Hand-over note after the visit to an inspection firm that films bridges, roofs and masts.

They want a six-rotor camera drone that travels ready to fly in its own transport case. We expect 60 sets a year.

**On the road**
- The closed case must fit a van bay of 1,250 x 1,100 x 700 mm, counting everything that sticks out.
- The complete set should weigh 31 kg. Two people lift it, and one person must be able to move it over paving.
- Up to 50 kg of other kit gets spread on top. Allow for jolts of 3 g.

**On site**
- Flying within three minutes of opening the case, with no tools and nothing to assemble. Batteries are also changed without tools.
- The aircraft weighs under 8 kg ready to fly.
- It hovers for 0.4 hours on about 700 W. Packs are 22.2 V, to suit their chargers.
- It lands on 60 mm grass without the camera touching. It must survive twice its weight on one side.
- Dry-weather flying, with splashes from wet ground.

**The picture**
- Their camera is fixed: 42 wide, 84 long and 48 mm high, up to 0.3 kg, 12 V, with a 1/4-20 thread in its base.
- It must look from 20 degrees above the horizon to straight down, and follow a subject round any number of turns at 60 degrees a second.
- The horizon stays level while the aircraft leans 30 degrees.

**Radio**
- Their ground station uses 2.4 GHz for control, 868 MHz for telemetry and 5.8 GHz for video.

Our works mills, turns, welds, cuts and folds sheet, prints, paints and does joinery. Castings, mouldings, extrusions, composites, rubber, boards and electronics come from the usual suppliers.

## Design

**How large an aircraft the van allows**

The bay sets the size of everything. I put the six motors on a 485 mm radius, so neighbours are also 485 mm apart. An 18 inch (457 mm) propeller leaves 28 mm between tips; a 20 inch one (508 mm) would overlap.

Turning rotors span 970 + 457 = 1,427 mm, which no case in this bay can hold. With the blades parked along the walls, the aircraft needs only about 1,016 x 887 mm.

Folding arms would shrink the case further. They would also add six joints to lock and check in three minutes, each loaded by full thrust. The rigid aircraft fits, so the arms stay rigid.

**Thrust and flight time**

I estimate 6.9 kg with a 0.21 kg camera, or 68 N. Six discs give 0.98 m², so the ideal hover power is 68 x √(68 / (2 x 1.225 x 0.98)) ≈ 362 W. At half overall efficiency that is about 724 W.

A six-cell, 17 Ah pack stores 22.2 x 17 = 377 Wh. Using 80% of it gives 302 / 724 = 0.42 h. A 0.3 kg camera raises the power to about 738 W, and the time falls to 0.41 h. Camera, computer and radios add 10 W: 302 / 748 = 0.40 h, before the gimbal motors. A 16 Ah pack would be 0.13 kg lighter, but with that camera it would give 284 / 727 = 0.39 h, just short.

Hover takes about 0.27 N m a motor (60 W ideal / 0.6 / 366 rad/s, at an estimated 3,500 rpm), against 0.3 rated. At an estimated 22 N each, full thrust is 132 N, nearly twice the weight. It takes about 0.53 N m of the 0.55 peak. Both margins are slim and rest on estimated speeds, so a thrust stand must confirm them before release. Direct-drive motors need no gears. They hang under the arms, so the wash leaves without striking them.

**Arms and hub**

Each arm is a bought carbon tube, 22 x 1 mm. Full thrust acts 362 mm beyond the outer clamp: 22 x 362 / 331 mm³ = 24 MPa.

Two slit aluminium blocks, at radii of 60 and 118 mm, grip each tube between two 2 mm plates. The blocks are milled, then drilled and tapped in a jig. A hatch screw pins the tube's root, and a set screw pins the motor collar, so neither can turn.

Carbon plate would save about 0.12 kg on the lower plate. I choose laser-cut aluminium because that plate also spreads the heat of six speed controllers. The dome is 2 mm ABS, vacuum-formed over one plug with 3 degrees of draft. Its slots let it drop over the arms. The hub stays vented below.

**Battery and legs**

The pack is 64 mm high. Above the hub it would raise the dome and the lid, so it lies on a tray underneath, 8 mm behind the centre to balance the gimbal. Two stops locate it and two straps hold it.

The arm plane stands 437.5 mm above the ground. The farthest corner of the camera head is 81 mm from its axes, which lie 288 mm below the arms. That leaves at least 68 mm below the head in any attitude.

Retracting legs would clear the view, but need two more drives and must work before every landing. I use two fixed carbon legs, 18 x 1.5 mm, splayed 26 degrees. Twice a 7 kg weight on one leg is 137 N at a 177 mm lever: 24.3 N m / 296 mm³ = 82 MPa. Each leg socket is screwed to both root clamps of its arm, and a collar ties it to the tube farther out.

**A steady camera that can keep turning**

Three direct-drive motors turn pan, roll and tilt. A slip ring lets pan turn endlessly. Roll has 40 degrees each way. A 30 degree lean along the view adds to the angles asked for, so tilt has 20 + 30 = 50 up and 90 + 30 = 120 down. With 30 up and 100 down, such a lean could cut the view to between the horizon and 70 degrees down.

Good balance keeps the motors small. A camera 3.6 mm off the tilt axis needs 0.3 x 9.81 x 0.0036 = 0.011 N m. A 0.3 kg camera, 0.09 kg over the balanced one and 13 mm to the side, needs about the same in roll before trimming. Both motors are rated 0.1 N m. For pan, 0.95 kg taken at 112 mm and brought to 90 degrees a second in half a second needs 0.04 N m; the motor gives 0.2.

Hanging the gimbal on rubber in tension would drop it if the rubber tore. Here six dampers work in compression, and the lobed plate above them cannot pass the plate below. Rated 0.3 kg each they would hold 1.8 kg, but a landing at twice the weight loads them with about 2.2 kg. They are therefore rated 0.5 kg each, 3 kg together, which may cost steadiness.

The tilt arm's single-screw clamp holds about 1.2 N m, which is all that such a landing asks of it. A set screw therefore pins the arm to its tube as well: 1.2 N m / 5 mm = 240 N, or 40 MPa on the 2 mm wall.

The pan arm is folded sheet, the roll hub is milled, and the camera housing is printed in nylon. At 60 a year, none of them needs a mould.

**A case that carries the aircraft without squeezing it**

A moulded shell would need a mould over a metre long for 60 cases a year. Routed 5 mm poplar plywood in aluminium profiles needs none. Birch would weigh about 13 kg instead of 9 and bring the set to about 35 kg; thinner board would need profiles with narrower slots. Corners, handles, latches, hinges and wheels are bought and riveted on.

The skids stand on the floor foam. Two foam pillars carry opposite arms in grooves 5 mm deep, and a foam cradle takes the camera head's weight off the gimbal. Four saddles in the lid hold the arms down.

Nothing touches the dome, which has 30 mm of room. Three spruce ribs protect that gap. One third of 50 kg, spread over a 920 mm span, bends a 20 x 25 mm rib about 6 mm even without help from the panel. At 3 g that becomes 18 mm and 27 MPa, which asks for knot-free spruce.

**Power, signals and radio**

The anti-spark battery plug is the main switch. Six controllers limited to 22 A draw 132 A at most, behind a 150 A fuse. Phase leads run inside the arms and plug in at both ends.

The compass sits on one arm, away from the hub, and the phase leads in that arm are twisted so that their fields cancel. The video transmitter hangs under the hub, the control aerial hangs beside a leg, and the telemetry whip hangs from the tray.

**Assembly and service**

The case grows from its floor: edge profiles, walls, posts, linings, rims, fittings, then foam. The lid is built separately and riveted to its hinges.

On the lower plate go clamps, power board and controllers, then the upper plate, arms, plugs and hatch. Legs, motors and dome follow, then tray, gimbal, battery and propellers.

Three screws free the dome and six the hatch. Once its own screws and leads are undone, the 84 mm power board lifts through an 88 mm opening. The gimbal comes off with four screws and one plug.

**Check against the brief**

- Closed size: met, at 1,109 x 993 x 616 mm over feet, wheels, latches and ball corners.
- Complete mass, 31 kg: to be tested, at an estimated 30.7 kg. The poplar plywood, at about 450 kg/m³, makes up 3.94 x 5 x 0.45 = 8.9 kg of it, and all else 21.8 kg. That is only 0.3 kg inside the limit, and boards above about 465 kg/m³ would use it up, so the faced boards must be weighed first.
- Lifting by two people: met by estimate, at about 15 kg each on handles rated 50 kg. Moving by one: to be tested on rough paving. Each of the two wheels is rated 40 kg, and tipped back 30 degrees, the ball corners clear the floor by 17 mm.
- 50 kg on the lid and 3 g jolts: to be tested; at 3 g the ribs take about 18 of the 30 mm, but poplar panels are weaker than birch. The rib ends stop 9 mm short of the frame's flange and hang on glue, so they need brackets to the frame, still to be worked out.
- Ready in three minutes: to be tested. Lift out, plug in, press the release button. Battery change without tools: met, with straps and a plug.
- Aircraft under 8 kg: met by estimate, at 7.0 kg with the heaviest camera.
- Hover for 0.4 h on 700 W: to be tested. With the heaviest camera the sums give 0.40 h on 748 W, about 7% more power than asked, and there is hardly any margin beyond the 20% left in the pack. The gimbal motors come on top; 700 W needs an aircraft about 0.3 kg lighter. The 22.2 V supply is met.
- Grass clearance: met at rest, with at least 68 mm on level ground. A hard landing needs the head level, which leaves 101 mm before the dampers give.
- Landing on one side: to be tested. The leg has margin at 82 MPa, and each end of the skid sees about 68.5 x 200 / 116 = 118 MPa; wrapped carbon tube usually bears over 300. The six dampers, rated 3 kg together, would carry about 2.2 kg, and the tilt arm is pinned to its tube.
- Camera fit and endless turning: met. View angles: met, with the aircraft level or leaning 30 degrees along the view, but not with a clear picture everywhere. Level horizon at a 30 degree lean: met. Speed, and steadiness on the stiffer dampers: to be tested.
- Splashes: to be tested. The hub is not sealed, so its boards need a protective lacquer, not specified yet.
- Radio bands: met; range to be tested.

Two more points stay open. A leg crosses the picture when the camera looks sideways, as do the rotors when it looks 20 degrees up, and the battery plug is the only hard power cut-off. Nobody may reach past turning rotors for it: the pilot first cuts all six motors by radio. A second, remote cut-off isn't in the model and must be worked out before release. Can the firm use pictures with a leg or blades in them? If not, the legs must retract and the gimbal hang lower.

design.py (build123d, millimetres) builds the pieces and their assembly, and ends with product, the parts list, where each made piece names the folder of its shop programs. Its other words: bodies: what moves as one, the first standing still; joins: how the copies of a body hold; joints: a tree, each at 0 in the pose drawn; stops: copies that meet at the end of a range; cables: drawn only; order: each copy with the way it comes from, and how far; show: about six seconds of the product at work; yearly: how many are made in a year; spec: the ratings, loads, sizes and flows of such a product; drives: what moves each axis; tools: tool points with their payload; balances: it walks, flies, swims or balances. Part 1 of 4:

FILE: design.py
"""Camera hexacopter, packed ready to fly in its wheeled transport case."""
import functools
import math

from build123d import *


# ---- Case: box, profiles and foam
CASE_L, CASE_W = 1070, 940
BOX_H, LID_H = 538, 42
LID_OPEN = 95
PANEL = 5  # faced poplar plywood
LEG, SLOT, PROFILE = 1.5, 5.5, 8.5  # a profile's outer leg, its slot and its whole thickness
FLOOR_FOOT_H = 25  # two feet and the wheels keep the ball corners off the floor
BASE_Z = FLOOR_FOOT_H - LEG  # underside of the box
RIM_Z = BASE_Z + BOX_H
ANGLE, ANGLE_R = 22, 4  # leg and outer radius of the double angle
RIM_H, RIM_W, RIM_WEB = 18, 10, 2.5
TONGUE = ((3, 0), (3.6, 2.5), (5.4, 2.5), (6, 0))  # inward, up
GROOVE = ((2.5, 0), (3.2, 3), (5.8, 3), (6.5, 0))
LID_WALL, LID_FOOT = 2, 4.5
CUT_GAP = 0.5  # left at sawn and routed ends
PANEL_INSET = PROFILE + CUT_GAP
LINING, FLOOR_FOAM, LID_FOAM = 3, 10, 4
LID_GRID, GRID_RIB = 25, 20  # open layer behind the lid's foam
LID_RIB_X = (-260, 0, 260)  # battens that keep a loaded lid off the dome
HOLD_DOWN_W, HOLD_DOWN_T, HOLD_DOWN_MOUTH, HOLD_DOWN_SQUEEZE = (120, 80), 50, 32, 2  # saddles in the lid: width at root and tip
HOLD_DOWNS = ((0, 375), (3, 375), (4, 260), (5, 260))  # arm and radius: two close the pillars' grooves, two slanting ones hold the aircraft lengthwise
FOAM_INSET = RIM_W + CUT_GAP
FLOOR_Z = BASE_Z + LEG + PANEL + FLOOR_FOAM  # what the skids stand on
PILLAR_IN, PILLAR_TOP_W, PILLAR_OUT = 350, 48, 505
PILLAR_Z, PILLAR_KNEE_Z = BASE_Z + 448, BASE_Z + 298
CHEEK, CORE = 50, 25  # a pillar's outer layers and its middle one
CORE_RIM = 22  # round the middle layer's window
WELL_X, WELL_Y, WELL_H, WELL_WALL = 160, 266, 150, 18
WELL_LEAD_IN = 6  # on the end boards
CRADLE_T, CRADLE_SIDE, CRADLE_FLARE = 50, 24, 10  # two layers in the well carry the camera head
CRADLE_PLAY = 2.5  # each side, clear of the cover's screw heads

# ---- Case: fittings
FITTING = 1.5  # sheet of the pressed ones
RIVET_D, RIVET_HOLE, RIVET_RELIEF = 4, 4.1, 10  # the drill is run through each stack once more at assembly
RIVET_LEGS = (4.6, 3.4, 1.6)  # reach, width and thickness of the three that a rivet spreads on bare plywood
RIVET_LINE = 15.5  # from a profile's edge
CORNER_LEG, CORNER_RIVET, BALL_R, BALL_OUT = 41, 32, 21, 12
BRACE_W, BRACE_H = 30, 41
BRACE_RIM_RIVET, BRACE_POST_RIVET = (21, -10), (RIVET_LINE, -32)  # from the corner, from the rim
POST_RIVETS = (BASE_Z + 158, BASE_Z + 308)
REAR_RIM_RIVETS = [(side * x, -10) for side in (-1, 1) for x in (436, 462, 488)]
HANDLE_FLANGE, HANDLE_DISH, HANDLE_DEEP = (156, 104), (120, 72), 12
HANDLE_PIVOT, BAIL_D, BAIL_X, BAIL_DROP, BAIL_REST = (29, -3), 6, 50, 48, 8
GRIP_W, GRIP_T = 28, 15
HANDLE_RIVETS = [(x, y) for x in (-70, -24, 24, 70) for y in (-44, 44)] + [(-70, 0), (70, 0)]
HANDLE_STUDS, STUD_D = [(-38, 20), (0, 20), (38, 20), (-38, -18), (38, -18)], 4  # rivet heads on the dish's back
BEAD_W, BEAD_H = 2, 0.8  # pressed round the dishes of handles and latches
HANDLE_X, HANDLE_Z = 352, BASE_Z + 273
HANDLES = {
    "front": [(-HANDLE_X, HANDLE_Z), (HANDLE_X, HANDLE_Z)],
    "right": [(0, BASE_Z + 148)],
    "rear": [(-HANDLE_X, HANDLE_Z), (HANDLE_X, HANDLE_Z)],
    "left": [(0, BASE_Z + 408)],
}
LATCH_X = (-358, 358)
LATCH_FLANGE, LATCH_DISH, LATCH_DISH_Y, LATCH_DEEP = (90, 88), (60, 44), -56, 8
LATCH_PIVOT, LATCH_REACH, LATCH_ARM_T, LATCH_OPEN = (-25, 9), 56, 3, 150
LATCH_RIVETS = [(x, y) for x in (-37, 37) for y in (-32, -78)]
KEEPER_RIVETS = [(-21, 20), (21, 20)]
HINGE_X = (-390, 0, 390)
HINGE_W, HINGE_OUT, KNUCKLE_R = 70, 6, 4
HINGE_RIM_RIVETS = [(x, -10) for x in (-22, 0, 22)]
HINGE_PANEL_RIVETS = [(-13, -40), (13, -40)]
HINGE_LID_RIVETS = [(x, 24) for x in (-22, 0, 22)]
FOOT_PLACES = [(x, RIM_Z - 41) for x in (-420, 420)]
FLOOR_FOOT_PLACES = [(x, -400) for x in (-440, 440)]
FOOT_D, FOOT_H, FOOT_TREAD, FOOT_SEAT, FOOT_HOLE, FOOT_RELIEF = 40, 28, 5, 10, 6.5, 18
WHEEL_X = (-305, 305)
WHEEL_BOX = (64, 92, 72)  # wide, high, deep
WHEEL_D, WHEEL_W = 75, 24
WHEEL_AXLE = (WHEEL_D / 2 - BASE_Z, 2)  # above and behind the box's edge: tipped back by 30 degrees, the ball corners clear the floor by 17
WHEEL_WALL_RIVETS = [(x, y) for x in (-41, 41) for y in (40, 100)]
WHEEL_FLOOR_RIVETS = [(-41, -80), (41, -80)]
WHEEL_GAP = WHEEL_BOX[0] + 2 * CUT_GAP

# ---- Aircraft: heights count from the plane of the arms
ARM_Z = BASE_Z + 454
ARMS = 6
ARM_D, TUBE_WALL = 22, 1  # arms, legs and skids are stock carbon tube, which its supplier cuts to length and drills
ARM_IN, MOTOR_R, ARM_OUT = 53, 485, 503
WIRE_SLOT_R, WIRE_SLOT, GROMMET_WALL = 420, (20, 13), 1.5  # a phase plug passes the slot, and the split grommet follows
M3_CLEAR, M4_CLEAR = 3.4, 4.5
LEAD_IN, RUBBER_GRIP = 0.5, 0.5  # chamfer of the bores, and what plugs and caps are oversize
PLATE = 2
HUB_HALF = 15  # to the inner face of each hub plate
HUB_FACE = HUB_HALF + PLATE
LOWER_R, UPPER_R, HUB_HOLE_D = 134, 127, 36
OPENING_R, HATCH_R, HATCH_TAB_W = 44, 50, 14  # the power board lifts out through the upper plate
HATCH_TOP = HUB_FACE + PLATE
CLAMP_R = (60, 118)
CLAMP_W, CLAMP_T, CLAMP_BOLT, CLAMP_TAP, CLAMP_GAP, PIN_HOLE = 42, 10, 16.5, 9, 1, 3.1
HUB_WINDOW_IN, HUB_WINDOW_OUT = (66, 17), (104, 36)  # radius and half width of the upper plate's windows
PORT_R, PORT_D = 95, 12.2  # ring of vents and cable ports
GROMMET_PORTS, GIMBAL_PORT = {"receiver": 165, "video": 195, "aerial": 315}, 225
DOME_R, DOME_LOW, DOME_SHOULDER, DOME_TOP, DOME_EDGE, DOME_WALL = 137, -20, 31, 60, 18, 2
DRAFT = 3
BROW_R, BROW_OUT, BROW_SLOT, BROW_BLEND = 17, 147, 24, 5.5  # the dome's collars; their slots are open below
LUG_ANGLES, LUG_R, LUG_IN, LUG_W, LUG_H = (90, 210, 330), 122, 117, 18, 22
GASKET_IN, GASKET_T, GASKET_SQUEEZE = 131, 5, 1.2  # against rattle and splashes; the hub stays vented below
COLLAR_R, COLLAR_T, EAR_W, EAR_H, EAR_SCREW, SLIT = 14.5, 8, 12, 7.5, 3, 2  # ear: beyond the ring
COLLAR_FOOT, COLLAR_FOOT_W, COLLAR_SCREW = 20, 23, 8.5
MOTOR_PLATE_D, MOTOR_PLATE_T, MOTOR_TAB, MOTOR_TAB_W, SHAFT_OPENING = 46, 4, 40, 16, 9
PROP_D, PROP_HUB_D, PROP_HUB_H, PROP_CAP_T = 457, 22, 6, 2  # 18 x 6.1 inch
BLADE = ((7, 14, 0), (32, 25, 12), (57, 40, 19), (82, 44, 17), (107, 41, 13), (132, 36, 11), (157, 31, 9), (182, 26, 8), (207, 20, 7), (PROP_D / 2, 10, 6))  # radius, chord, twist
PARKED = (90, 0, 0, 90, 0, 0)  # the blades lie along the walls
COMPASS_ARM, COMPASS_R = 3, 278
COMPASS_BLOCK, COMPASS_CAP_H, COMPASS_SCREW = (32, 37, 27), 15, 14.7
COMPASS = (18, 16, 6)
TWIST_FROM, TWIST_LAY, TWIST_TURNS = 68, 30, 10.75  # the phase leads in its arm are twisted together, so that their fields cancel

# ---- Landing gear
LEG_ARMS = (0, 3)
LEG_D, LEG_SPLAY, LEG_TOP, LEG_BORE, LEG_DEEP = 18, 26, (149, -40), 18.25, 22
LEG_WALL = 1.5
SOCKET_W, SOCKET_IN, SOCKET_STEP, SOCKET_FACE, SOCKET_TAB = 24, 51, 126, 152, 10.5  # its tab lies under both clamps of the arm
LEG_COLLAR_SCREWS, LEG_COLLAR_CLAMP, LEG_COLLAR_FOOT = ((-6, -26), (6, -26)), 16.5, 30.5
SKID_D, SKID_WALL, SKID_L, SKID_FOOT_D, SKID_FOOT_L = 12, 1.5, 480, 28, 40
SKID_DROP = ARM_Z - FLOOR_Z - SKID_FOOT_D / 2
LEG_SPAN = (SKID_DROP + LEG_TOP[1]) / math.cos(math.radians(LEG_SPLAY))  # from the leg's top to the skid's axis
TEE_SEAT, TEE_H, TEE_L, GLUE_GAP = 10, 38, 50, 0.4
LEG_L = round(LEG_SPAN - TEE_SEAT)
SLEEVE_AT, SLEEVE_L = 165, 76  # down the left leg
TIES_AT, RECEIVER_LEAD = (60, 120), 2.6
RECEIVER = (6, 13, 44)
AERIAL_D, AERIAL_L = 3, 125

# ---- Electrics under the dome, and the battery
BOARD_R, BOARD_T, BOARD_HOLE_R, BOARD_LIFT, BOARD_TURN = 42, 1.6, 27, 3, 30
BOARD_HOLE_ANGLES = (90, 210, 330)
OUTLET_R, OUTLET_SPAN, OUTLET_EYE, INLET_SPAN, INLET_EYE = 36, 8, 2.15, 13, 4.4  # solder eyes for the leads
CONTROLLER, CONTROLLER_R = (40, 25, 9), 95
MR30_W, XT30_W, PLUG_H, PLUG_L, PLUG_NOSE, PLUG_WALL, PLUG_GRIP = 11.4, 10.2, 5.2, 8, 5, 0.8, 0.04  # phase and supply plugs
PHASE_PLUG_AT, SUPPLY_PLUG_AT = (1, -6), (-13, 6.5)  # on top of a speed controller
PHASE_SOCKET_L, PHASE_SOCKET_IN = 10, 35  # from a motor's axis
SIGNAL_SOCKET = (8, 3, 2)  # keyed sockets of the small units
COMPUTER, COMPUTER_PAD, SOCKET_PITCH = (44, 84, 15), 3, 16
RADIO, RADIO_R, TRANSMITTER_SECTOR = (36, 30, 10), 86, 3
PAD = 1  # foam tape, and heat-conducting tape under the speed controllers and the video transmitter
DECK, DECK_H, DECK_POSTS = (72, 60), 20, [(x, y) for x in (-30, 30) for y in (-24, 24)]
GNSS_D, GNSS_H = 44, 10
INLET_R, INLET_EARS, INLET, INLET_NOSE, INLET_GRIP = 84, (-8, 22), (28, 34, 15), 12, 18  # QS8 socket and plug
GIMBAL_PLUG_D, GIMBAL_PLUG_L, GIMBAL_THREAD, GIMBAL_BARREL, GIMBAL_FLANGE = 15, 30, 12, 7, 2  # GX12 socket and plug
POST_FLATS, POST_L, POST_THREAD, POST_STUD, STUD_IN = 8, 90, 11, 16, 6
POST_AT = (Rot(0, 0, 360 / ARMS) * Pos(CLAMP_R[0], -CLAMP_BOLT)).position  # the posts hang on four of the inner root clamps
POSTS = [(sx * POST_AT.X, sy * POST_AT.Y) for sx in (-1, 1) for sy in (-1, 1)]
TRAY = (104, 264)
TRAY_Z = -HUB_FACE - POST_L
BATTERY, BATTERY_Y = (77, 220, 64), 8  # 204 of cells, and 16 for the management board and fuse; it balances the gimbal
BALANCE_SOCKET = (20, 6, 6)  # JST XH, seven poles
BATTERY_STOP, BATTERY_PLAY = (56, 8, 8), 0.5  # the pack is lifted over the rear one
STOP_Y = [BATTERY_Y + side * (BATTERY[1] / 2 + BATTERY_PLAY + BATTERY_STOP[1] / 2) for side in (-1, 1)]
STOP_SCREWS = [(-20, 0), (20, 0)]
STRAP_Y, STRAP_W, STRAP_T = (-70, 70), 20, 1.5
BUTTON_AT = (-30, -121)  # on the tray, ahead of the battery
WHIP_AT, WHIP_L, WHIP_WAY = (17, -121), 195, (-13, -5, -13)
SMA_D, SMA_PITCH = 6.35, 0.706  # 1/4-36 UNS

# ---- Gimbal
PAN_Y, TILT_Y, ROLL_Z = -20, -58, -288
HANGER, HANGER_FLATS, HANGER_STUD = 35, 7, 10  # hexagon spacers, which also hold the tray
DAMPER_H, DAMPER_HOLE, DAMPER_R, DAMPER_COUNT, DAMPER_LOBE = 16, 8, 52, 6, 18  # the gimbal's plate rests on them, and they on the airframe's
LOWER_DAMPER_Z = TRAY_Z - PLATE - HANGER - PLATE  # undersides
UPPER_DAMPER_Z = LOWER_DAMPER_Z + PLATE + DAMPER_H
PAN_CUP_D, PAN_CUP_H, PAN_CUP_WALL, PAN_CUP_FLOOR = 46, 27, 2, 4
PAN_FLANGE_D, PAN_FLANGE_T, PAN_FLANGE_PCD = 64, 5, 55
SLIP_RING_D, SLIP_RING_H, SLIP_RING_BORE, PAN_LEAD_HOLE = 12.5, 16, 13.25, 5  # the capsule centres itself on the motor's shaft before its flange is set
PAN_ARM_W, PAN_ARM_T, PAN_ARM_BEND, PAN_ARM_BACK = 44, 4, 4, 108  # back: pan axis to the roll motor's seat
GIMBAL_BOARD, GIMBAL_BOARD_Y = (36, 46, 8), 62
CROSS_D, CROSS_WALL, CROSS_X = 12, 2, (-50, 42)
HUB_L, HUB_W, HUB_FOOT, HUB_NOSE, HUB_WINDOW, HUB_FLOOR, HUB_SCREW = 40, 22, 20, 16, 24, 4, 10
HUB_EDGE, LEAD_HOLE = 3, 8
# With the motors off, posts stop roll at 70 degrees each way, and tilt 5 beyond its range, before the leads wind up
ROLL_STOP_R, ROLL_STOP, PAN_ARM_TAIL = 30, (8, 4, 50), 14  # a post's diameter, thread and length
TILT_STOP_R, TILT_STOP, TILT_LUGS = 28, (6, 3, 20), (70, -140)
TILT_ARM_T, TILT_RING_R, TILT_BAR_W = 6, 10, 16
HEAD_X, HEAD_L, HEAD_H, HEAD_WALL, HEAD_BEVEL = (-22, 40), 104, 96, 2.5, 6  # set across so that it balances the tilt motor about the roll axis
HEAD_RECESS, HEAD_FRAME, HEAD_COVER = 6, 10, 2.5
HEAD_SCREWS = [(y, z) for y in (-46, 46) for z in (-42, 42)]
WINDOW, WINDOW_X = (44, 70, 2), 12
CAMERA, CAMERA_X, CAMERA_Y, SHELF = (42, 84, 48), 13, -2.5, 4  # balanced about the tilt axis
CAMERA_SOCKET_Y = 24  # on its top
SENSOR, SENSOR_AT = (16, 20, 4), (6, 31)

# Outer-rotor motors: bell, height, stator, stack, base and hub thickness, shaft, its bore, bearing, hole circles of base and hub
ROTOR_MOTOR = dict(d=46.4, h=25, stator=40, stack=10, base=4, hub=4.5, shaft=4, bore=0, bearing=9, base_pcd=25, hub_pcd=12)
PAN_MOTOR = dict(d=47, h=25, stator=41, stack=10, base=5, hub=5.5, shaft=8, bore=6, bearing=14, base_pcd=30, hub_pcd=20)
AXIS_MOTOR = dict(d=42, h=22, stator=35, stack=8, base=5, hub=5.5, shaft=8, bore=6, bearing=14, base_pcd=28, hub_pcd=20)
MOTOR_SLOTS, MOTOR_POLES, BEARING_W = 12, 14, 4

PAN_SEAT_Z = UPPER_DAMPER_Z - PAN_CUP_H
PAN_ARM_Z = PAN_SEAT_Z - PAN_MOTOR["h"]
PAN_ARM_DROP = PAN_ARM_Z - ROLL_Z
LEAD_PASS = AXIS_MOTOR["d"] / 2 + 7 - PAN_ARM_DROP  # the leads cross the pan arm just above the roll motor
CROSS_Y = PAN_Y + PAN_ARM_BACK - AXIS_MOTOR["h"] - HUB_FOOT
TILT_REACH = CROSS_Y - TILT_Y
TILT_SEAT_X = HEAD_X[0] + HEAD_RECESS - AXIS_MOTOR["h"]

UP = (Align.CENTER, Align.CENTER, Align.MIN)
DOWN = (Align.CENTER, Align.CENTER, Align.MAX)
HEAD_ON_SIDE = Rot(0, 90, 0)  # a screw whose head is toward +x
WALL_L = {"front": CASE_L, "right": CASE_W, "rear": CASE_L, "left": CASE_W}


def polar(radius, angle):
    return radius * math.cos(math.radians(angle)), radius * math.sin(math.radians(angle))


def circle_of(pcd, count=4, start=45):
    return [polar(pcd / 2, start + k * 360 / count) for k in range(count)]


def spread(centres, pattern):
    return [(cx + x, cy + y) for cx, cy in centres for x, y in pattern]


def round_every_arm(points, start=0):
    """Points given along and across one arm, repeated for all six."""
    return [(Rot(0, 0, start + k * 360 / ARMS) * Pos(x, y)).position for k in range(ARMS) for x, y in points]


def corners_near(sketch, points):
    return [sketch.vertices().sort_by_distance((x, y, 0))[0] for x, y in points]


# =====================================================================================
# Case: where the rivets go. A wall is seen from outside, x to the right and y above the floor.
# =====================================================================================
def at_both_ends(wall, inset, height):
    return [(side * (WALL_L[wall] / 2 - inset), height) for side in (-1, 1)]


def on_rim(places):
    return [(x, RIM_Z) for x in places]


def panel_rivets(wall):
    """Through a fitting and the bare panel."""
    holes = spread(HANDLES[wall], HANDLE_RIVETS)
    if wall == "front":
        holes += spread(on_rim(LATCH_X), LATCH_RIVETS)
    if wall == "rear":
        holes += spread(on_rim(HINGE_X), HINGE_PANEL_RIVETS) + spread([(x, BASE_Z) for x in WHEEL_X], WHEEL_WALL_RIVETS)
    return holes


def rim_rivets(wall):
    holes = at_both_ends(wall, BRACE_RIM_RIVET[0], RIM_Z + BRACE_RIM_RIVET[1])
    return holes + (spread(on_rim(HINGE_X), HINGE_RIM_RIVETS) if wall == "rear" else [])


def profile_rivets(wall):
    """Through a fitting, both legs of a profile and the panel between them."""
    return (rim_rivets(wall) + at_both_ends(wall, RIVET_LINE, RIM_Z + BRACE_POST_RIVET[1])
            + at_both_ends(wall, RIVET_LINE, BASE_Z + CORNER_RIVET) + at_both_ends(wall, CORNER_RIVET, BASE_Z + RIVET_LINE))


def bare_rim_rivets(wall):
    return spread(on_rim([0]), REAR_RIM_RIVETS) if wall == "rear" else []


def post_rivets(wall):
    """Through a bare profile and the panel in it."""
    return [hole for height in POST_RIVETS for hole in at_both_ends(wall, RIVET_LINE, height)] + bare_rim_rivets(wall)


def lid_rivets(wall):
    """Through a fitting and the lid frame's wall, y above the rim."""
    holes = at_both_ends(wall, RIVET_LINE, LID_H - CORNER_RIVET) + at_both_ends(wall, CORNER_RIVET, LID_H - RIVET_LINE)
    if wall == "front":
        holes += spread([(x, 0) for x in LATCH_X], KEEPER_RIVETS)
    if wall == "rear":
        holes += spread([(x, 0) for x in HINGE_X], HINGE_LID_RIVETS)
    return holes


FLAT_CORNER_RIVETS = [(sx * (CASE_L / 2 - a), sy * (CASE_W / 2 - b)) for sx in (-1, 1) for sy in (-1, 1)
                      for a, b in ((CORNER_RIVET, RIVET_LINE), (RIVET_LINE, CORNER_RIVET))]
FLOOR_WHEEL_RIVETS = spread([(x, CASE_W / 2) for x in WHEEL_X], WHEEL_FLOOR_RIVETS)


# =====================================================================================
# Case: panels and foam
# =====================================================================================
def wall_outline(wall, inset, low, high):
    """A wall's sheet with the openings for its dishes and wheels."""
    with BuildSketch() as sheet:
        with Locations((0, (low + high) / 2)):
            Rectangle(WALL_L[wall] - 2 * inset, high - low)
        with Locations(*HANDLES[wall]):
            RectangleRounded(HANDLE_DISH[0] + 1, HANDLE_DISH[1] + 1, 4, mode=Mode.SUBTRACT)
        if wall == "front":
            with Locations(*[(x, RIM_Z + LATCH_DISH_Y) for x in LATCH_X]):
                RectangleRounded(LATCH_DISH[0] + 1, LATCH_DISH[1] + 1, 4, mode=Mode.SUBTRACT)
        if wall == "rear":
            with Locations(*[(x, BASE_Z) for x in WHEEL_X]):
                RectangleRounded(WHEEL_GAP, 2 * WHEEL_BOX[1] + 1, 4, mode=Mode.SUBTRACT)
    return sheet.sketch


def wall_panel(wall):
    outline = wall_outline(wall, PANEL_INSET, BASE_Z + PROFILE, RIM_Z - RIM_WEB)
    with BuildPart() as panel:
        extrude(outline, PANEL)
        with Locations(*panel_rivets(wall), *profile_rivets(wall), *post_rivets(wall)):
            Hole(RIVET_HOLE / 2)
        if wall == "left":
            with Locations(*FOOT_PLACES):
                Hole(FOOT_HOLE / 2)
    return panel.part


def make_front_panel():
    return wall_panel("front")


def make_right_panel():
    return wall_panel("right")


def make_rear_panel():
    return wall_panel("rear")


def make_left_panel():
    return wall_panel("left")


def flat_outline(inset, wheels):
    with BuildSketch() as sheet:
        Rectangle(CASE_L - 2 * inset, CASE_W - 2 * inset)
        if wheels:
            with Locations(*[(x, CASE_W / 2) for x in WHEEL_X]):
                RectangleRounded(WHEEL_GAP, 2 * WHEEL_BOX[2] + 1, 4, mode=Mode.SUBTRACT)
    return sheet.sketch


def make_floor_panel():
    outline = flat_outline(PANEL_INSET, wheels=True)
    with BuildPart() as panel:
        extrude(outline, PANEL)
        with Locations(*FLAT_CORNER_RIVETS, *FLOOR_WHEEL_RIVETS):
            Hole(RIVET_HOLE / 2)
        with Locations(*FLOOR_FOOT_PLACES):
            Hole(FOOT_HOLE / 2)
    return panel.part


def make_lid_panel():
    outline = flat_outline(PANEL_INSET, wheels=False)
    with BuildPart() as panel:
        extrude(outline, PANEL)
        with Locations(*FLAT_CORNER_RIVETS):
            Hole(RIVET_HOLE / 2)
    return panel.part


def lining(wall):
    outline = wall_outline(wall, ANGLE + CUT_GAP, BASE_Z + ANGLE + CUT_GAP, RIM_Z - RIM_H - CUT_GAP)
    with BuildPart() as sheet:
        extrude(outline, LINING)
        with Locations(*panel_rivets(wall)):
            Hole(RIVET_RELIEF / 2)
        if wall == "left":
            with Locations(*FOOT_PLACES):
                Hole(FOOT_RELIEF / 2)
    return sheet.part


def make_front_lining():
    return lining("front")


def make_right_lining():
    return lining("right")


def make_rear_lining():
    return lining("rear")


def make_left_lining():
    return lining("left")


def make_floor_foam():
    with BuildPart() as foam:
        with BuildSketch() as plan:
            Rectangle(CASE_L - 2 * FOAM_INSET, CASE_W - 2 * FOAM_INSET)
            chamfer(plan.vertices(), CORNER_RIVET)  # clear of the corner rivets
            with Locations(*[(x, CASE_W / 2) for x in WHEEL_X]):
                RectangleRounded(WHEEL_GAP + 36, 2 * WHEEL_BOX[2] + 30, 8, mode=Mode.SUBTRACT)
        extrude(amount=FLOOR_FOAM)
        with Locations(*FLOOR_FOOT_PLACES):
            Hole(FOOT_RELIEF / 2)
    return foam.part


LID_INSIDE = (CASE_L - 2 * FOAM_INSET, CASE_W - 2 * FOAM_INSET)
LID_CEILING = RIM_Z + LID_H - LEG - PANEL
LID_RIB_L = LID_INSIDE[1] - 2 * (GRID_RIB + CUT_GAP)
HOLD_DOWN_PLACES = [Rot(0, 0, arm * 360 / ARMS) * Pos(radius, 0) for arm, radius in HOLD_DOWNS]


def make_lid_foam():
    with BuildPart() as foam:
        with BuildSketch():
            Rectangle(*LID_INSIDE)
            with Locations(*HOLD_DOWN_PLACES):
                RectangleRounded(HOLD_DOWN_T + 3, HOLD_DOWN_W[0] + 3, 3.5, mode=Mode.SUBTRACT)
        extrude(amount=LID_FOAM)
    return foam.part


def make_lid_grid():
    """A frame round the lid's ribs."""
    with BuildPart() as grid:
        with BuildSketch():
            Rectangle(*LID_INSIDE)
            RectangleRounded(LID_INSIDE[0] - 2 * GRID_RIB, LID_INSIDE[1] - 2 * GRID_RIB, GRID_RIB, mode=Mode.SUBTRACT)
        extrude(amount=LID_GRID)
    return grid.part


def make_lid_rib():
    with BuildPart() as rib:
        Box(LID_RIB_L, GRID_RIB, LID_GRID)
    return rib.part


def make_hold_down():
    """Hangs from the lid's panel and straddles an arm, whose axis is z; with the lid shut its tips stand on a pillar's cheeks."""
    root, tip = LID_CEILING - ARM_Z, PILLAR_Z - ARM_Z
    with BuildPart() as saddle:
        with BuildSketch():
            Polygon((-HOLD_DOWN_W[1] / 2, tip), (HOLD_DOWN_W[1] / 2, tip), (HOLD_DOWN_W[0] / 2, root), (-HOLD_DOWN_W[0] / 2, root), align=None)
            with Locations((0, -HOLD_DOWN_SQUEEZE)):
                Circle(ARM_D / 2, mode=Mode.SUBTRACT)
            Polygon((-HOLD_DOWN_MOUTH / 2, tip), (HOLD_DOWN_MOUTH / 2, tip), (ARM_D / 2, -HOLD_DOWN_SQUEEZE), (-ARM_D / 2, -HOLD_DOWN_SQUEEZE), align=None, mode=Mode.SUBTRACT)
        extrude(amount=HOLD_DOWN_T)
    return saddle.part


def make_dish_pad():
    with BuildPart() as pad:
        with BuildSketch():
            RectangleRounded(*HANDLE_DISH, 4.5)
        extrude(amount=PAD)
        with Locations(*HANDLE_STUDS):
            Hole(STUD_D / 2 + CUT_GAP)
    return pad.part


def pillar_layer(thickness, top, window=False):
    """x outward from the pillar's inner face, y up from the floor foam."""
    wide, knee = PILLAR_OUT - PILLAR_IN, PILLAR_KNEE_Z - FLOOR_Z
    with BuildPart() as layer:
        with BuildSketch():
            Polygon((0, 0), (wide, 0), (wide, knee), (PILLAR_TOP_W, PILLAR_Z - FLOOR_Z), (0, PILLAR_Z - FLOOR_Z), align=None)
            Rectangle(wide, top - FLOOR_Z, align=Align.MIN, mode=Mode.INTERSECT)
            if window:
                with Locations((wide / 2, (knee + CORE_RIM) / 2)):
                    RectangleRounded(wide - 2 * CORE_RIM, knee - CORE_RIM, 10, mode=Mode.SUBTRACT)
        extrude(amount=thickness)
    return layer.part


def make_pillar_cheek():
    return pillar_layer(CHEEK, PILLAR_Z)


def make_pillar_core():
    return pillar_layer(CORE, ARM_Z - ARM_D / 2, window=True)  # the arm lies on it, between the cheeks


def well_board(length):
    with BuildPart() as board:
        Box(length, WELL_H, WELL_WALL, align=(Align.CENTER, Align.MIN, Align.MIN))
    return board.part


def make_well_side():
    return well_board(WELL_Y)


def make_well_end():
    blank = well_board(WELL_X - 2 * WELL_WALL)
    with BuildPart() as board:
        add(blank)
        chamfer(board.edges().group_by(Axis.Z)[-1].sort_by(Axis.Y)[-1], WELL_LEAD_IN)
    return board.part


def make_head_cradle():
    """x across the well, y up from the floor foam; the camera head sits in it and takes its weight off the gimbal."""
    half, seat = WELL_X / 2 - WELL_WALL, ARM_Z + ROLL_Z - HEAD_H / 2 - FLOOR_Z
    left, right, top = HEAD_X[0] - CRADLE_PLAY, HEAD_X[1] + CRADLE_PLAY, seat + CRADLE_SIDE
    with BuildPart() as cradle:
        with BuildSketch():
            Polygon((-half, 0), (half, 0), (half, top), (right + CRADLE_FLARE, top), (right, top - CRADLE_FLARE), (right, seat),
                    (left, seat), (left, top - CRADLE_FLARE), (left - CRADLE_FLARE, top), (-half, top), align=None)
            with Locations((left + 4, seat + 2), (right - 4, seat + 2)):
                Circle(6, mode=Mode.SUBTRACT)  # reliefs for the head's edges
        extrude(amount=CRADLE_T)
    return cradle.part


# =====================================================================================
# Case: aluminium profiles. x along the profile, y inward from the outer face, z up.
# =====================================================================================
INNER = LEG + SLOT
CELL = [(LEG, LEG, ANGLE_R - LEG), (INNER, LEG), (INNER, INNER), (LEG, INNER)]
ANGLE_SECTION = [(0, 0, ANGLE_R), (ANGLE, 0), (ANGLE, LEG), (PROFILE, LEG), (PROFILE, INNER), (ANGLE, INNER), (ANGLE, PROFILE), (PROFILE, PROFILE),
                 (PROFILE, ANGLE), (INNER, ANGLE), (INNER, PROFILE), (LEG, PROFILE), (LEG, ANGLE), (0, ANGLE)]
RIM_SECTION = [(0, -RIM_H), (LEG, -RIM_H), (LEG, -RIM_WEB), (INNER, -RIM_WEB), (INNER, -RIM_H), (PROFILE, -RIM_H), (PROFILE, -RIM_WEB),
               (RIM_W, -RIM_WEB), (RIM_W, 0), *TONGUE[::-1], (0, 0)]
LID_SECTION = [(0, 0), *GROOVE, (RIM_W, 0), (RIM_W, LID_FOOT), (LID_WALL, LID_FOOT), (LID_WALL, LID_H - PROFILE), (ANGLE, LID_H - PROFILE),
               (ANGLE, LID_H - INNER), (PROFILE, LID_H - INNER), (PROFILE, LID_H - LEG), (ANGLE, LID_H - LEG), (ANGLE, LID_H), (0, LID_H, ANGLE_R)]
LID_CELL = [(LID_WALL, LID_H - INNER), (INNER, LID_H - INNER), (INNER, LID_H - LEG), (LID_WALL, LID_H - LEG, ANGLE_R - LEG)]

# Cut list: from, to, places of the rivets along the profile
LONG_END, SHORT_END = CASE_L / 2 - ANGLE - CUT_GAP, CASE_W / 2 - ANGLE - CUT_GAP
ANGLE_CUTS = {
    "front": (-LONG_END, LONG_END, [x for x, _ in at_both_ends("front", CORNER_RIVET, 0)]),
    "side": (-SHORT_END, SHORT_END, [x for x, _ in at_both_ends("left", CORNER_RIVET, 0)]),
    "rear": (WHEEL_X[0] + WHEEL_GAP / 2, WHEEL_X[1] - WHEEL_GAP / 2, []),
    "stub": (WHEEL_X[1] + WHEEL_GAP / 2, LONG_END, [CASE_L / 2 - CORNER_RIVET]),
    "post": (BASE_Z + ANGLE + CUT_GAP, RIM_Z - RIM_H - CUT_GAP, [BASE_Z + CORNER_RIVET, *POST_RIVETS, RIM_Z + BRACE_POST_RIVET[1]]),
}


def profile_section(outline, cell):
    """A corner's third number is its radius."""
    with BuildSketch() as section:
        Polygon(*[corner[:2] for corner in outline], align=None)
        if cell:
            Polygon(*[corner[:2] for corner in cell], align=None, mode=Mode.SUBTRACT)
        for y, z, radius in [corner for corner in outline + cell if len(corner) == 3]:
            fillet(corners_near(section, [(y, z)]), radius)
    return section.sketch


def double_angle(cut):
    start, end, rivets = ANGLE_CUTS[cut]
    section = profile_section(ANGLE_SECTION, CELL)
    with BuildPart() as angle:
        with BuildSketch(Plane.YZ.offset(start)):
            add(section)
        extrude(amount=end - start)
        for x in rivets:
            with Locations((x, RIVET_LINE, 0), Location((x, 0, RIVET_LINE), (90, 0, 0))):
                Hole(RIVET_HOLE / 2)
    return angle.part


def make_front_angle():
    return double_angle("front")


def make_side_angle():
    return double_angle("side")


def make_rear_angle():
    return double_angle("rear")


def make_stub_angle():
    return double_angle("stub")


def make_corner_post():
    return double_angle("post")


def mitred(wall, outline, cell, wall_holes, top_holes):
    half, section = WALL_L[wall] / 2, profile_section(outline, cell)
    with BuildPart() as bar:
        with BuildSketch(Plane.YZ):
            add(section)
        extrude(amount=half, both=True)
        with BuildSketch():
            Polygon((-half, 0), (half, 0), (half - ANGLE, ANGLE), (ANGLE - half, ANGLE), align=None)
        extrude(amount=LID_H, both=True, mode=Mode.INTERSECT)
        with Locations(*[Location((x, 0, z), (90, 0, 0)) for x, z in wall_holes]):
            Hole(RIVET_HOLE / 2)
        for x in top_holes:
            with Locations((x, RIVET_LINE, 0)):
                Hole(RIVET_HOLE / 2)
    return bar.part


def rim(wall):
    return mitred(wall, RIM_SECTION, [], [(x, z - RIM_Z) for x, z in rim_rivets(wall) + bare_rim_rivets(wall)], [])


def make_front_rim():
    return rim("front")


def make_rear_rim():
    return rim("rear")


def make_side_rim():
    return rim("left")


def lid_frame(wall):
    return mitred(wall, LID_SECTION, LID_CELL, lid_rivets(wall), [x for x, _ in at_both_ends(wall, CORNER_RIVET, 0)])


def make_lid_front():
    return lid_frame("front")


def make_lid_rear():
    return lid_frame("rear")


def make_lid_side():
    return lid_frame("left")


# =====================================================================================
# Case: bought fittings. On a wall, x runs along it, y up and z outward.
# =====================================================================================
def make_ball_corner():
    """The box fills the positive octant."""
    centre = (BALL_R - BALL_OUT,) * 3
    with BuildPart() as corner:
        for face, way in ((Plane.XY, -1), (Plane.YZ, -1), (Plane.ZX, -1)):
            with BuildSketch(face) as wing:
                Polygon((2, -FITTING), (CORNER_LEG, -FITTING), (CORNER_LEG, ANGLE), (ANGLE + 3, ANGLE + 3), (ANGLE, CORNER_LEG), (-FITTING, CORNER_LEG), (-FITTING, 2), align=None)
                fillet(corners_near(wing, [(CORNER_LEG, ANGLE), (ANGLE, CORNER_LEG)]), 6)
                with Locations((CORNER_RIVET, RIVET_LINE), (RIVET_LINE, CORNER_RIVET)):
                    Circle(RIVET_HOLE / 2, mode=Mode.SUBTRACT)
            extrude(amount=way * FITTING)
        with Locations(Location(centre, (35, 35, 0))):
            Sphere(BALL_R)
            Sphere(BALL_R - FITTING, mode=Mode.SUBTRACT)
        Box(CORNER_LEG, CORNER_LEG, CORNER_LEG, align=Align.MIN, mode=Mode.SUBTRACT)
    return corner.part


def make_corner_brace():
    """Wraps the z axis, below the rim at z = 0."""
    with BuildPart() as brace:
        for face, way in ((Plane.XZ, 1), (Plane.YZ, -1)):
            with BuildSketch(face) as wing:
                Polygon((-FITTING, -BRACE_H), (ANGLE, -BRACE_H), (ANGLE, -BRACE_W), (BRACE_W, -ANGLE), (BRACE_W, -1), (-FITTING, -1), align=None)
                fillet(corners_near(wing, [(ANGLE, -BRACE_H), (BRACE_W, -ANGLE), (BRACE_W, -1)]), 4)
                with Locations(BRACE_RIM_RIVET, BRACE_POST_RIVET):
                    Circle(RIVET_HOLE / 2, mode=Mode.SUBTRACT)
            extrude(amount=way * FITTING)
        fillet(brace.edges().filter_by(Axis.Z).sort_by_distance((-FITTING, -FITTING, -BRACE_H / 2))[0], FITTING)
    return brace.part


def bead(dish):
    with BuildSketch() as ring:
        RectangleRounded(dish[0] + 2 * BEAD_W + 1, dish[1] + 2 * BEAD_W + 1, 5 + BEAD_W)
        RectangleRounded(dish[0] + 1, dish[1] + 1, 5, mode=Mode.SUBTRACT)
    return ring.sketch


def make_handle_dish():
    wide, high = HANDLE_DISH[0] - 2 * FITTING, HANDLE_DISH[1] / 2 - FITTING
    stop = HANDLE_PIVOT[0] + BAIL_D / 2  # the lifted bail bears on the top wall
    ring = Pos(0, 0, FITTING) * bead(HANDLE_DISH)
    with BuildPart() as dish:
        with BuildSketch():
            RectangleRounded(*HANDLE_FLANGE, 7)
            with Locations(*HANDLE_RIVETS):
                Circle(RIVET_HOLE / 2, mode=Mode.SUBTRACT)
        extrude(amount=FITTING)
        with BuildSketch():
            RectangleRounded(*HANDLE_DISH, 4.5)
        extrude(amount=-HANDLE_DEEP)
        extrude(ring, BEAD_H)
        with Locations(*[(x, y, -HANDLE_DEEP) for x, y in HANDLE_STUDS]):
            Cylinder(STUD_D / 2, PAD, align=DOWN)
        with BuildSketch(Plane.XY.offset(FITTING)):
            with Locations((0, (stop - high) / 2)):
                RectangleRounded(wide, stop + high, 3)
        extrude(amount=-HANDLE_DEEP, mode=Mode.SUBTRACT)
        with Locations((0, HANDLE_PIVOT[0] - 1, FITTING)):
            Box(2 * BAIL_X - BAIL_D - 1, 9, 10, align=DOWN)  # cover over pivots and spring
        down, out = polar(BAIL_DROP - (GRIP_W - GRIP_T) / 2, BAIL_REST)
        with Locations((0, HANDLE_PIVOT[0] - down, -HANDLE_DEEP)):
            Box(BAIL_X, 6, HANDLE_DEEP + HANDLE_PIVOT[1] + out - GRIP_T / 2, align=UP)  # rib on which the grip rests
        with Locations((0, *HANDLE_PIVOT)):
            Cylinder(BAIL_D / 2 + 0.15, 2 * BAIL_X, rotation=(0, 90, 0), mode=Mode.SUBTRACT)
    return dish.part


def make_handle_bail():
    with BuildPart() as bail:
        with Locations((0, 0, 0), (0, -BAIL_DROP, 0)):
            Cylinder(BAIL_D / 2 - 0.1, 2 * BAIL_X, rotation=(0, 90, 0))
        with BuildSketch(Plane.YZ.offset(-BAIL_X), Plane.YZ.offset(BAIL_X)):
            with Locations((-BAIL_DROP / 2, 0)):
                SlotCenterToCenter(BAIL_DROP, BAIL_D)
        extrude(amount=BAIL_D / 2, both=True)
    return bail.part


def make_handle_grip():
    with BuildPart() as grip:
        with BuildSketch(Plane.YZ):
            with Locations((-BAIL_DROP, 0)):
                SlotOverall(GRIP_W, GRIP_T)
                Circle(BAIL_D / 2 - 0.1, mode=Mode.SUBTRACT)
        extrude(amount=BAIL_X - BAIL_D / 2, both=True)
    return grip.part


def latch_face(along):
    """A point on the outer face of the hanging latch arm."""
    y, z = polar(along, LATCH_OPEN)
    dy, dz = polar(LATCH_ARM_T / 2, LATCH_OPEN + 90)
    return LATCH_PIVOT[0] + y + dy, LATCH_PIVOT[1] + z + dz


def make_latch_dish():
    """The rim is at y = 0, the panel's face at z = 0."""
    wide, high = LATCH_FLANGE
    ring = Pos(0, LATCH_DISH_Y, FITTING) * bead(LATCH_DISH)
    with BuildPart() as dish:
        with BuildSketch() as flange:
            with Locations((0, -RIM_H)):
                Rectangle(wide, high - RIM_H, align=(Align.CENTER, Align.MAX))
            fillet(flange.vertices().group_by(Axis.Y)[0], 7)
            with Locations(*LATCH_RIVETS):
                Circle(RIVET_HOLE / 2, mode=Mode.SUBTRACT)
        extrude(amount=FITTING)
        with Locations((0, -1, LEG)):
            Box(wide, RIM_H + 2, FITTING, align=(Align.CENTER, Align.MAX, Align.MIN))  # joggled over the rim
        with BuildSketch():
            with Locations((0, LATCH_DISH_Y)):
                RectangleRounded(*LATCH_DISH, 4.5)
        extrude(amount=-LATCH_DEEP)
        extrude(ring, BEAD_H)
        with BuildSketch(Plane.XY.offset(FITTING)):
            with Locations((0, LATCH_DISH_Y)):
                RectangleRounded(LATCH_DISH[0] - 2 * FITTING, LATCH_DISH[1] - 2 * FITTING, 3)
        extrude(amount=-LATCH_DEEP, mode=Mode.SUBTRACT)
        with BuildSketch(Plane.YZ.offset(-20), Plane.YZ.offset(20)):  # ears
            with Locations(LATCH_PIVOT):
                Circle(5)
                Rectangle(10, LATCH_PIVOT[1] - FITTING, align=(Align.CENTER, Align.MAX))
        extrude(amount=1.5, both=True)
        with Locations((0, *LATCH_PIVOT)):
            Cylinder(1.5, 44, rotation=(0, 90, 0))
        with BuildSketch(Plane.YZ):  # lug on which the open arm lies
            Polygon((latch_face(8)[0], FITTING), (latch_face(5)[0], FITTING), latch_face(5), latch_face(8), align=None)
        extrude(amount=12, both=True)
    return dish.part


def make_latch_arm():
    """Upright, as when it is shut."""
    with BuildPart() as arm:
        with BuildSketch(Plane.XY.offset(-LATCH_ARM_T / 2)):
            Polygon((-18, 0), (18, 0), (18, 28), (12, 38), (12, LATCH_REACH + 2), (-12, LATCH_REACH + 2), (-12, 38), (-18, 28), align=None)
            with Locations((0, 46)):
                SlotOverall(16, 5, rotation=90, mode=Mode.SUBTRACT)
        extrude(amount=LATCH_ARM_T)
        Cylinder(3.5, 36, rotation=(0, 90, 0))
        Cylinder(1.6, 36, rotation=(0, 90, 0), mode=Mode.SUBTRACT)
        with Locations((0, LATCH_REACH + 1.05, 0)):
            Box(24, 1.9, 5.5, align=DOWN)  # hook
        with Locations((0, 24, 0)):
            Cylinder(9, 4.5, align=UP)  # drawing cam
            Cylinder(7, 3, align=DOWN)
        with BuildSketch(Plane.XY.offset(4.5)):  # turn key, folded flat
            with Locations((0, 26)):
                RectangleRounded(34, 16, 6)
        extrude(amount=FITTING)
    return arm.part


def make_latch_keeper():
    top = LATCH_PIVOT[0] + LATCH_REACH
    with BuildPart() as keeper:
        with BuildSketch():
            with Locations((0, KEEPER_RIVETS[0][1])):
                RectangleRounded(56, 30, 5)
            with Locations(*KEEPER_RIVETS):
                Circle(RIVET_HOLE / 2, mode=Mode.SUBTRACT)
        extrude(amount=FITTING)
        with Locations((0, top, 0)):
            Box(28, 10, LATCH_PIVOT[1] - LEG - LATCH_ARM_T / 2, align=(Align.CENTER, Align.MAX, Align.MIN))
    return keeper.part


def open_leaf_face(along):
    """A point on the outer face of the lid's leaf when the lid is open."""
    y, z = polar(along, LID_OPEN)
    dy, dz = polar(HINGE_OUT - FITTING, LID_OPEN - 90)
    return y + dy, HINGE_OUT + z + dz


def make_hinge_case_leaf():
    """The rim is at y = 0, its outer face at z = 0."""
    half, low = HINGE_W / 2, HINGE_PANEL_RIVETS[0][1] - 10
    with BuildPart() as leaf:
        with BuildSketch(Plane.YZ):
            Polygon((low, -LEG), (-RIM_H, -LEG), (-RIM_H, 0), (-2, 0), (-2, FITTING), (-RIM_H - 2, FITTING), (-RIM_H - 3, 0), (low, 0), align=None)
        extrude(amount=half, both=True)
        with BuildSketch(Plane.YZ.offset(-half * 0.75), Plane.YZ.offset(half * 0.75)):  # knuckles
            with Locations((0, HINGE_OUT)):
                Circle(KNUCKLE_R)
            Polygon((-KNUCKLE_R, 0), (-2, 0), (-2, HINGE_OUT), (-KNUCKLE_R, HINGE_OUT), align=None)
        extrude(amount=half / 4, both=True)
        with BuildSketch(Plane.YZ.offset(2 - half), Plane.YZ.offset(half - 2)):  # struts that stop the lid
            Polygon((-RIM_H, 0), (-2, 0), (-2, HINGE_OUT), open_leaf_face(8), open_leaf_face(17), (-2, open_leaf_face(17)[1]), align=None)
        extrude(amount=2, both=True)
        with Locations((0, 0, HINGE_OUT)):
            Cylinder(2, HINGE_W, rotation=(0, 90, 0))
        with Locations(*HINGE_RIM_RIVETS, *HINGE_PANEL_RIVETS):
            Hole(RIVET_HOLE / 2, 2 * FITTING)
    return leaf.part


def make_hinge_lid_leaf():
    """As with the lid shut."""
    with BuildPart() as leaf:
        with BuildSketch():
            with Locations((0, 4.5)):
                Rectangle(HINGE_W, 29, align=(Align.CENTER, Align.MIN))
            with Locations(*HINGE_LID_RIVETS):
                Circle(RIVET_HOLE / 2, mode=Mode.SUBTRACT)
        extrude(amount=FITTING)
        with BuildSketch(Plane.YZ):
            with Locations((0, HINGE_OUT)):
                Circle(KNUCKLE_R)
            Polygon((2, 0), (6, 0), (6, FITTING), (KNUCKLE_R, HINGE_OUT), (2, HINGE_OUT), align=None)
            with Locations((0, HINGE_OUT)):
                Circle(2.1, mode=Mode.SUBTRACT)
        extrude(amount=HINGE_W / 4 - 0.2, both=True)
    return leaf.part


def case_foot(high):
    with BuildPart() as foot:
        Cone(FOOT_D / 2, FOOT_D / 2 - 2.5, high - FOOT_TREAD, align=UP)
        Cylinder(FOOT_D / 2 - 4, high, align=UP)
        with Locations((0, 0, high)):
            Cylinder(FOOT_D / 2 - 7, 1.5, align=DOWN, mode=Mode.SUBTRACT)
            with PolarLocations(FOOT_D / 2 - 5, 8):
                Box(6, 2.5, 1.5, align=DOWN, mode=Mode.SUBTRACT)  # notches in the tread
            CounterBoreHole(3.2, 6.5, high - FOOT_SEAT)
    return foot.part


def make_side_foot():
    return case_foot(FOOT_H)


def make_floor_foot():
    return case_foot(FLOOR_FOOT_H)


def make_wheel_housing():
    """The box's rear bottom edge lies along x."""
    wide, high, deep = WHEEL_BOX
    with BuildPart() as housing:
        with BuildSketch():
            with Locations((0, high / 2 - 5)):
                RectangleRounded(wide, high + 10, 4.5)
            Rectangle(wide, high, align=(Align.CENTER, Align.MIN), mode=Mode.INTERSECT)
        extrude(amount=-deep)
        fillet(housing.faces().sort_by(Axis.Z)[0].edges().filter_by(lambda e: e.center().Y > 1), 4)
        with Locations((0, ANGLE + 3, 0)):
            Box(wide + 36, high - 7, LEG, align=(Align.CENTER, Align.MIN, Align.MAX))  # flange on the wall
        with Locations((0, 0, -ANGLE - 3)):
            Box(wide + 36, LEG, deep - 7, align=(Align.CENTER, Align.MIN, Align.MAX))  # flange under the floor
        Box(wide - 6, high - 3, deep - 3, align=(Align.CENTER, Align.MIN, Align.MAX), mode=Mode.SUBTRACT)
        with Locations((0, *WHEEL_AXLE)):
            Cylinder(16, wide, rotation=(0, 90, 0))  # cheeks
            Cylinder(16, wide - 6, rotation=(0, 90, 0), mode=Mode.SUBTRACT)
            Cylinder(8, wide - 2, rotation=(0, 90, 0))
            Cylinder(8, WHEEL_W + 1, rotation=(0, 90, 0), mode=Mode.SUBTRACT)
            Cylinder(4, wide - 2, rotation=(0, 90, 0))
        with Locations(*WHEEL_WALL_RIVETS, *[Location((x, 0, z), (90, 0, 0)) for x, z in WHEEL_FLOOR_RIVETS]):
            Hole(RIVET_HOLE / 2, 2 * LEG)
    return housing.part


def make_wheel():
    with BuildPart() as wheel:
        Cylinder(WHEEL_D / 2, WHEEL_W)
        fillet(wheel.edges().filter_by(GeomType.CIRCLE), 8)
        Hole(4.1)
    return wheel.part


# =====================================================================================
# Standard parts. A screw's origin is under its head, and its shank points to -z.
# =====================================================================================
def blind_rivet(grip):
    with BuildPart() as rivet:
        with BuildSketch(Plane.XZ):
            with BuildLine():
                Polyline((4.2, 0.6), (4.2, 0), (RIVET_D / 2, 0), (RIVET_D / 2, -grip), (2.9, -grip - 1), (2.1, -grip - RIVET_D), (0, -grip - RIVET_D), (0, 0.5), (1.2, 0.5), (1.2, 1.7))
                ThreePointArc((1.2, 1.7), (2.7, 1.4), (4.2, 0.6))
            make_face()
        revolve()
    return rivet.part


def make_panel_rivet():
    """Its tail folds out in three legs, which spread the load on the plywood."""
    grip = FITTING + PANEL
    body = blind_rivet(grip)
    with BuildPart() as rivet:
        add(body)
        with Locations((0, 0, -grip)):
            with PolarLocations(0, 3):
                Box(*RIVET_LEGS, align=(Align.MIN, Align.CENTER, Align.MAX))
    return rivet.part


def set_screw(length):
    """M3; its top face is at z = 0."""
    with BuildPart() as screw:
        Cylinder(1.5, length, align=DOWN)
        chamfer(screw.edges().group_by(Axis.Z)[0], 0.36)
        with BuildSketch():
            RegularPolygon(0.75, 6, major_radius=False)
        extrude(amount=-2, mode=Mode.SUBTRACT)
    return screw.part

def socket_screw(d, length, head, high, key, button=False):
    with BuildPart() as screw:
        with BuildSketch(Plane.XZ):
            with BuildLine():
                Polyline((head / 2, 0.15 * high), (head / 2, 0), (d / 2, 0), (d / 2, 0.12 * d - length), (0.38 * d, -length), (0, -length), (0, high), (0.62 * key, high))
                if button:
                    RadiusArc((0.62 * key, high), (head / 2, 0.15 * high), 0.55 * head)
                else:
                    Polyline((0.62 * key, high), (0.45 * head, high), (head / 2, 0.9 * high), (head / 2, 0.15 * high))
            make_face()
        revolve()
        with BuildSketch(Plane.XY.offset(high)):
            RegularPolygon(key / 2, 6, major_radius=False)
        extrude(amount=-0.55 * high, mode=Mode.SUBTRACT)
    return screw.part


def cap_screw(length):
    return socket_screw(3, length, 5.5, 3, 2.5)


def button_screw(d, length):
    return socket_screw(d, length, *{3: (5.7, 1.65, 2), 4: (7.6, 2.2, 2.5), 6: (10.5, 3.3, 4)}[d], button=True)


SINK_D = 6.72  # head of ISO 10642 M3


def make_countersunk_screw():
    with BuildPart() as screw:
        Cylinder(1.5, 12, align=DOWN)
        Cone(1.5, SINK_D / 2, (SINK_D - 3) / 2, align=DOWN)
        with BuildSketch():
            RegularPolygon(1, 6, major_radius=False)
        extrude(amount=-1.1, mode=Mode.SUBTRACT)
    return screw.part


def tapping_screw(d, length):
    with BuildPart() as screw:
        Cylinder(0.95 * d, 0.83 * d, align=UP)
        fillet(screw.edges().group_by(Axis.Z)[-1], 0.3 * d)
        Cylinder(d / 2, length - 0.8 * d, align=DOWN)
        with Locations((0, 0, -length)):
            Cone(0.1 * d, d / 2, 0.8 * d, align=UP)
        with Locations((0, 0, 0.83 * d)):
            Box(d, 0.2 * d, 0.4 * d, align=DOWN, mode=Mode.SUBTRACT)
            Box(0.2 * d, d, 0.4 * d, align=DOWN, mode=Mode.SUBTRACT)
    return screw.part


def nut(d, flats, high, collar=0):
    with BuildPart() as body:
        with BuildSketch():
            RegularPolygon(flats / 2, 6, major_radius=False)
        extrude(amount=high)
        if collar:
            Cylinder(0.47 * flats, collar, align=UP)
        Hole(d / 2)
    return body.part


def sleeve(outside, bore, length, align=UP):
    with BuildPart() as body:
        Cylinder(outside / 2, length, align=align)
        Hole(bore / 2)
    return body.part


def make_port_grommet():
    with BuildPart() as grommet:
        with Locations((0, 0, 1), (0, 0, -PLATE - 1)):
            Cylinder(8, 2)
        fillet(grommet.edges().filter_by(GeomType.CIRCLE), 0.8)
        Cylinder(PORT_D / 2, PLATE, align=DOWN)
        Hole(4)
    return grommet.part


def make_arm_grommet():
    """As it sits in the curved wall, about the arm's axis; it is slit at one end, to go round the leads."""
    wall, (long, wide) = ARM_D / 2, WIRE_SLOT
    with BuildPart() as grommet:
        Cylinder(wall + 1.5, 2 * long, rotation=(0, 90, 0))
        Cylinder(wall, 2 * long, rotation=(0, 90, 0), mode=Mode.SUBTRACT)
        Cylinder(wall - TUBE_WALL, 2 * long, rotation=(0, 90, 0))
        with BuildSketch():
            SlotOverall(long, wide)
        extrude(amount=-wall - 1)
        Cylinder(wall - TUBE_WALL - 1.2, 2 * long, rotation=(0, 90, 0), mode=Mode.SUBTRACT)
        with BuildSketch():
            SlotOverall(long + 2 * GROMMET_WALL, wide + 2 * GROMMET_WALL)
            SlotOverall(long - 2 * GROMMET_WALL, wide - 2 * GROMMET_WALL, mode=Mode.SUBTRACT)
        extrude(amount=-2 * wall, mode=Mode.INTERSECT)
        Box(long, 0.2, 2 * wall, align=(Align.MIN, Align.CENTER, Align.MAX), mode=Mode.SUBTRACT)
    return grommet.part


# =====================================================================================
# Aircraft: hub and dome
# =====================================================================================
CLAMP_BOLTS = [(r, side * CLAMP_BOLT) for r in CLAMP_R for side in (-1, 1)]
ARM_PINS = circle_of(2 * CLAMP_R[0], ARMS, 0)
SOCKET_SCREWS = [(r, 0) for r in CLAMP_R]
PORTS = circle_of(2 * PORT_R, 2 * ARMS, 15)
BOARD_HOLES = [polar(BOARD_HOLE_R, a) for a in BOARD_HOLE_ANGLES]
INLET_EYES = [(INLET_EARS[0], side * INLET_EARS[1]) for side in (-1, 1)]
INLET_SCREWS = spread([(INLET_R, 0)], INLET_EYES)


def make_lower_plate():
    """Also the heat sink of the speed controllers and the video transmitter."""
    with BuildPart() as plate:
        Cylinder(LOWER_R, PLATE, align=UP)
        Hole(HUB_HOLE_D / 2)
        with Locations(*PORTS):
            Hole(PORT_D / 2)
        with Locations(*round_every_arm(CLAMP_BOLTS), *[polar(LUG_R, a) for a in LUG_ANGLES]):
            Hole(M3_CLEAR / 2)
        with Locations(Rot(0, 0, BOARD_TURN)):
            with Locations(*BOARD_HOLES, *INLET_SCREWS):
                Hole(M3_CLEAR / 2)
        with Locations(*[(side * x, y) for x, y in SOCKET_SCREWS for side in (-1, 1)]):
            Hole(M3_CLEAR / 2)
    return plate.part


def make_upper_plate():
    with BuildSketch() as window:  # air for a speed controller, and the fingers' way to its plugs
        (near, narrow), (far, wide) = HUB_WINDOW_IN, HUB_WINDOW_OUT
        Polygon((near, -narrow), (far, -wide), (far, wide), (near, narrow), align=None)
        fillet(window.vertices(), 5)
    with BuildPart() as plate:
        with BuildSketch():
            Circle(UPPER_R)
            Circle(OPENING_R, mode=Mode.SUBTRACT)
            with PolarLocations(UPPER_R, ARMS, 30):
                RectangleRounded(2 * (UPPER_R - LUG_IN + 3), LUG_W + 6, 4, mode=Mode.SUBTRACT)  # the dome's lugs pass here
            with PolarLocations(0, ARMS, 30):
                add(window.sketch, mode=Mode.SUBTRACT)
        extrude(amount=PLATE)
        with Locations(*round_every_arm(CLAMP_BOLTS), *ARM_PINS):
            Hole(M3_CLEAR / 2)
    return plate.part


def make_hatch():
    """Carries the flight computer and the deck; the six screws that hold it also pin the arms."""
    with BuildPart() as hatch:
        with BuildSketch() as plan:
            Circle(HATCH_R)
            with PolarLocations(CLAMP_R[0] / 2, ARMS):
                SlotCenterToCenter(CLAMP_R[0], HATCH_TAB_W)
            fillet(plan.vertices().filter_by(lambda v: abs(math.hypot(v.X, v.Y) - HATCH_R) < 1e-3), 3)
            with Locations((6 - OPENING_R, 0), (OPENING_R - 6, 0)):
                SlotOverall(26, 12, rotation=90, mode=Mode.SUBTRACT)  # leads from the power board
        extrude(amount=PLATE)
        with Locations(*ARM_PINS, *DECK_POSTS):
            Hole(M3_CLEAR / 2)
    return hatch.part


def make_deck():
    with BuildPart() as deck:
        with BuildSketch():
            RectangleRounded(*DECK, 6)
        extrude(amount=PLATE)
        with Locations(*DECK_POSTS):
            Hole(M3_CLEAR / 2)
    return deck.part


def root_clamp_outline():
    with BuildSketch() as side:
        RectangleRounded(2 * HUB_HALF, CLAMP_W, 1)
    return side.sketch


def make_root_clamp():
    """A slit block between the hub plates, with x up; the arm slides in along z."""
    blank = slit_collar(root_clamp_outline(), ROOT_JAWS, ARM_D, CLAMP_T)
    with BuildPart() as clamp:
        add(blank)
        with Locations(HEAD_ON_SIDE):
            Hole(1.5)  # M3, for an arm's pin screw or a leg socket
        with Locations(*[Location((side * HUB_HALF, -CLAMP_BOLT, 0), (0, side * 90, 0)) for side in (-1, 1)]):
            Hole(1.5, CLAMP_TAP)
    return clamp.part


def skirt_radius(z, inset=0):
    return DOME_R - inset - (z - DOME_LOW) * math.tan(math.radians(DRAFT))
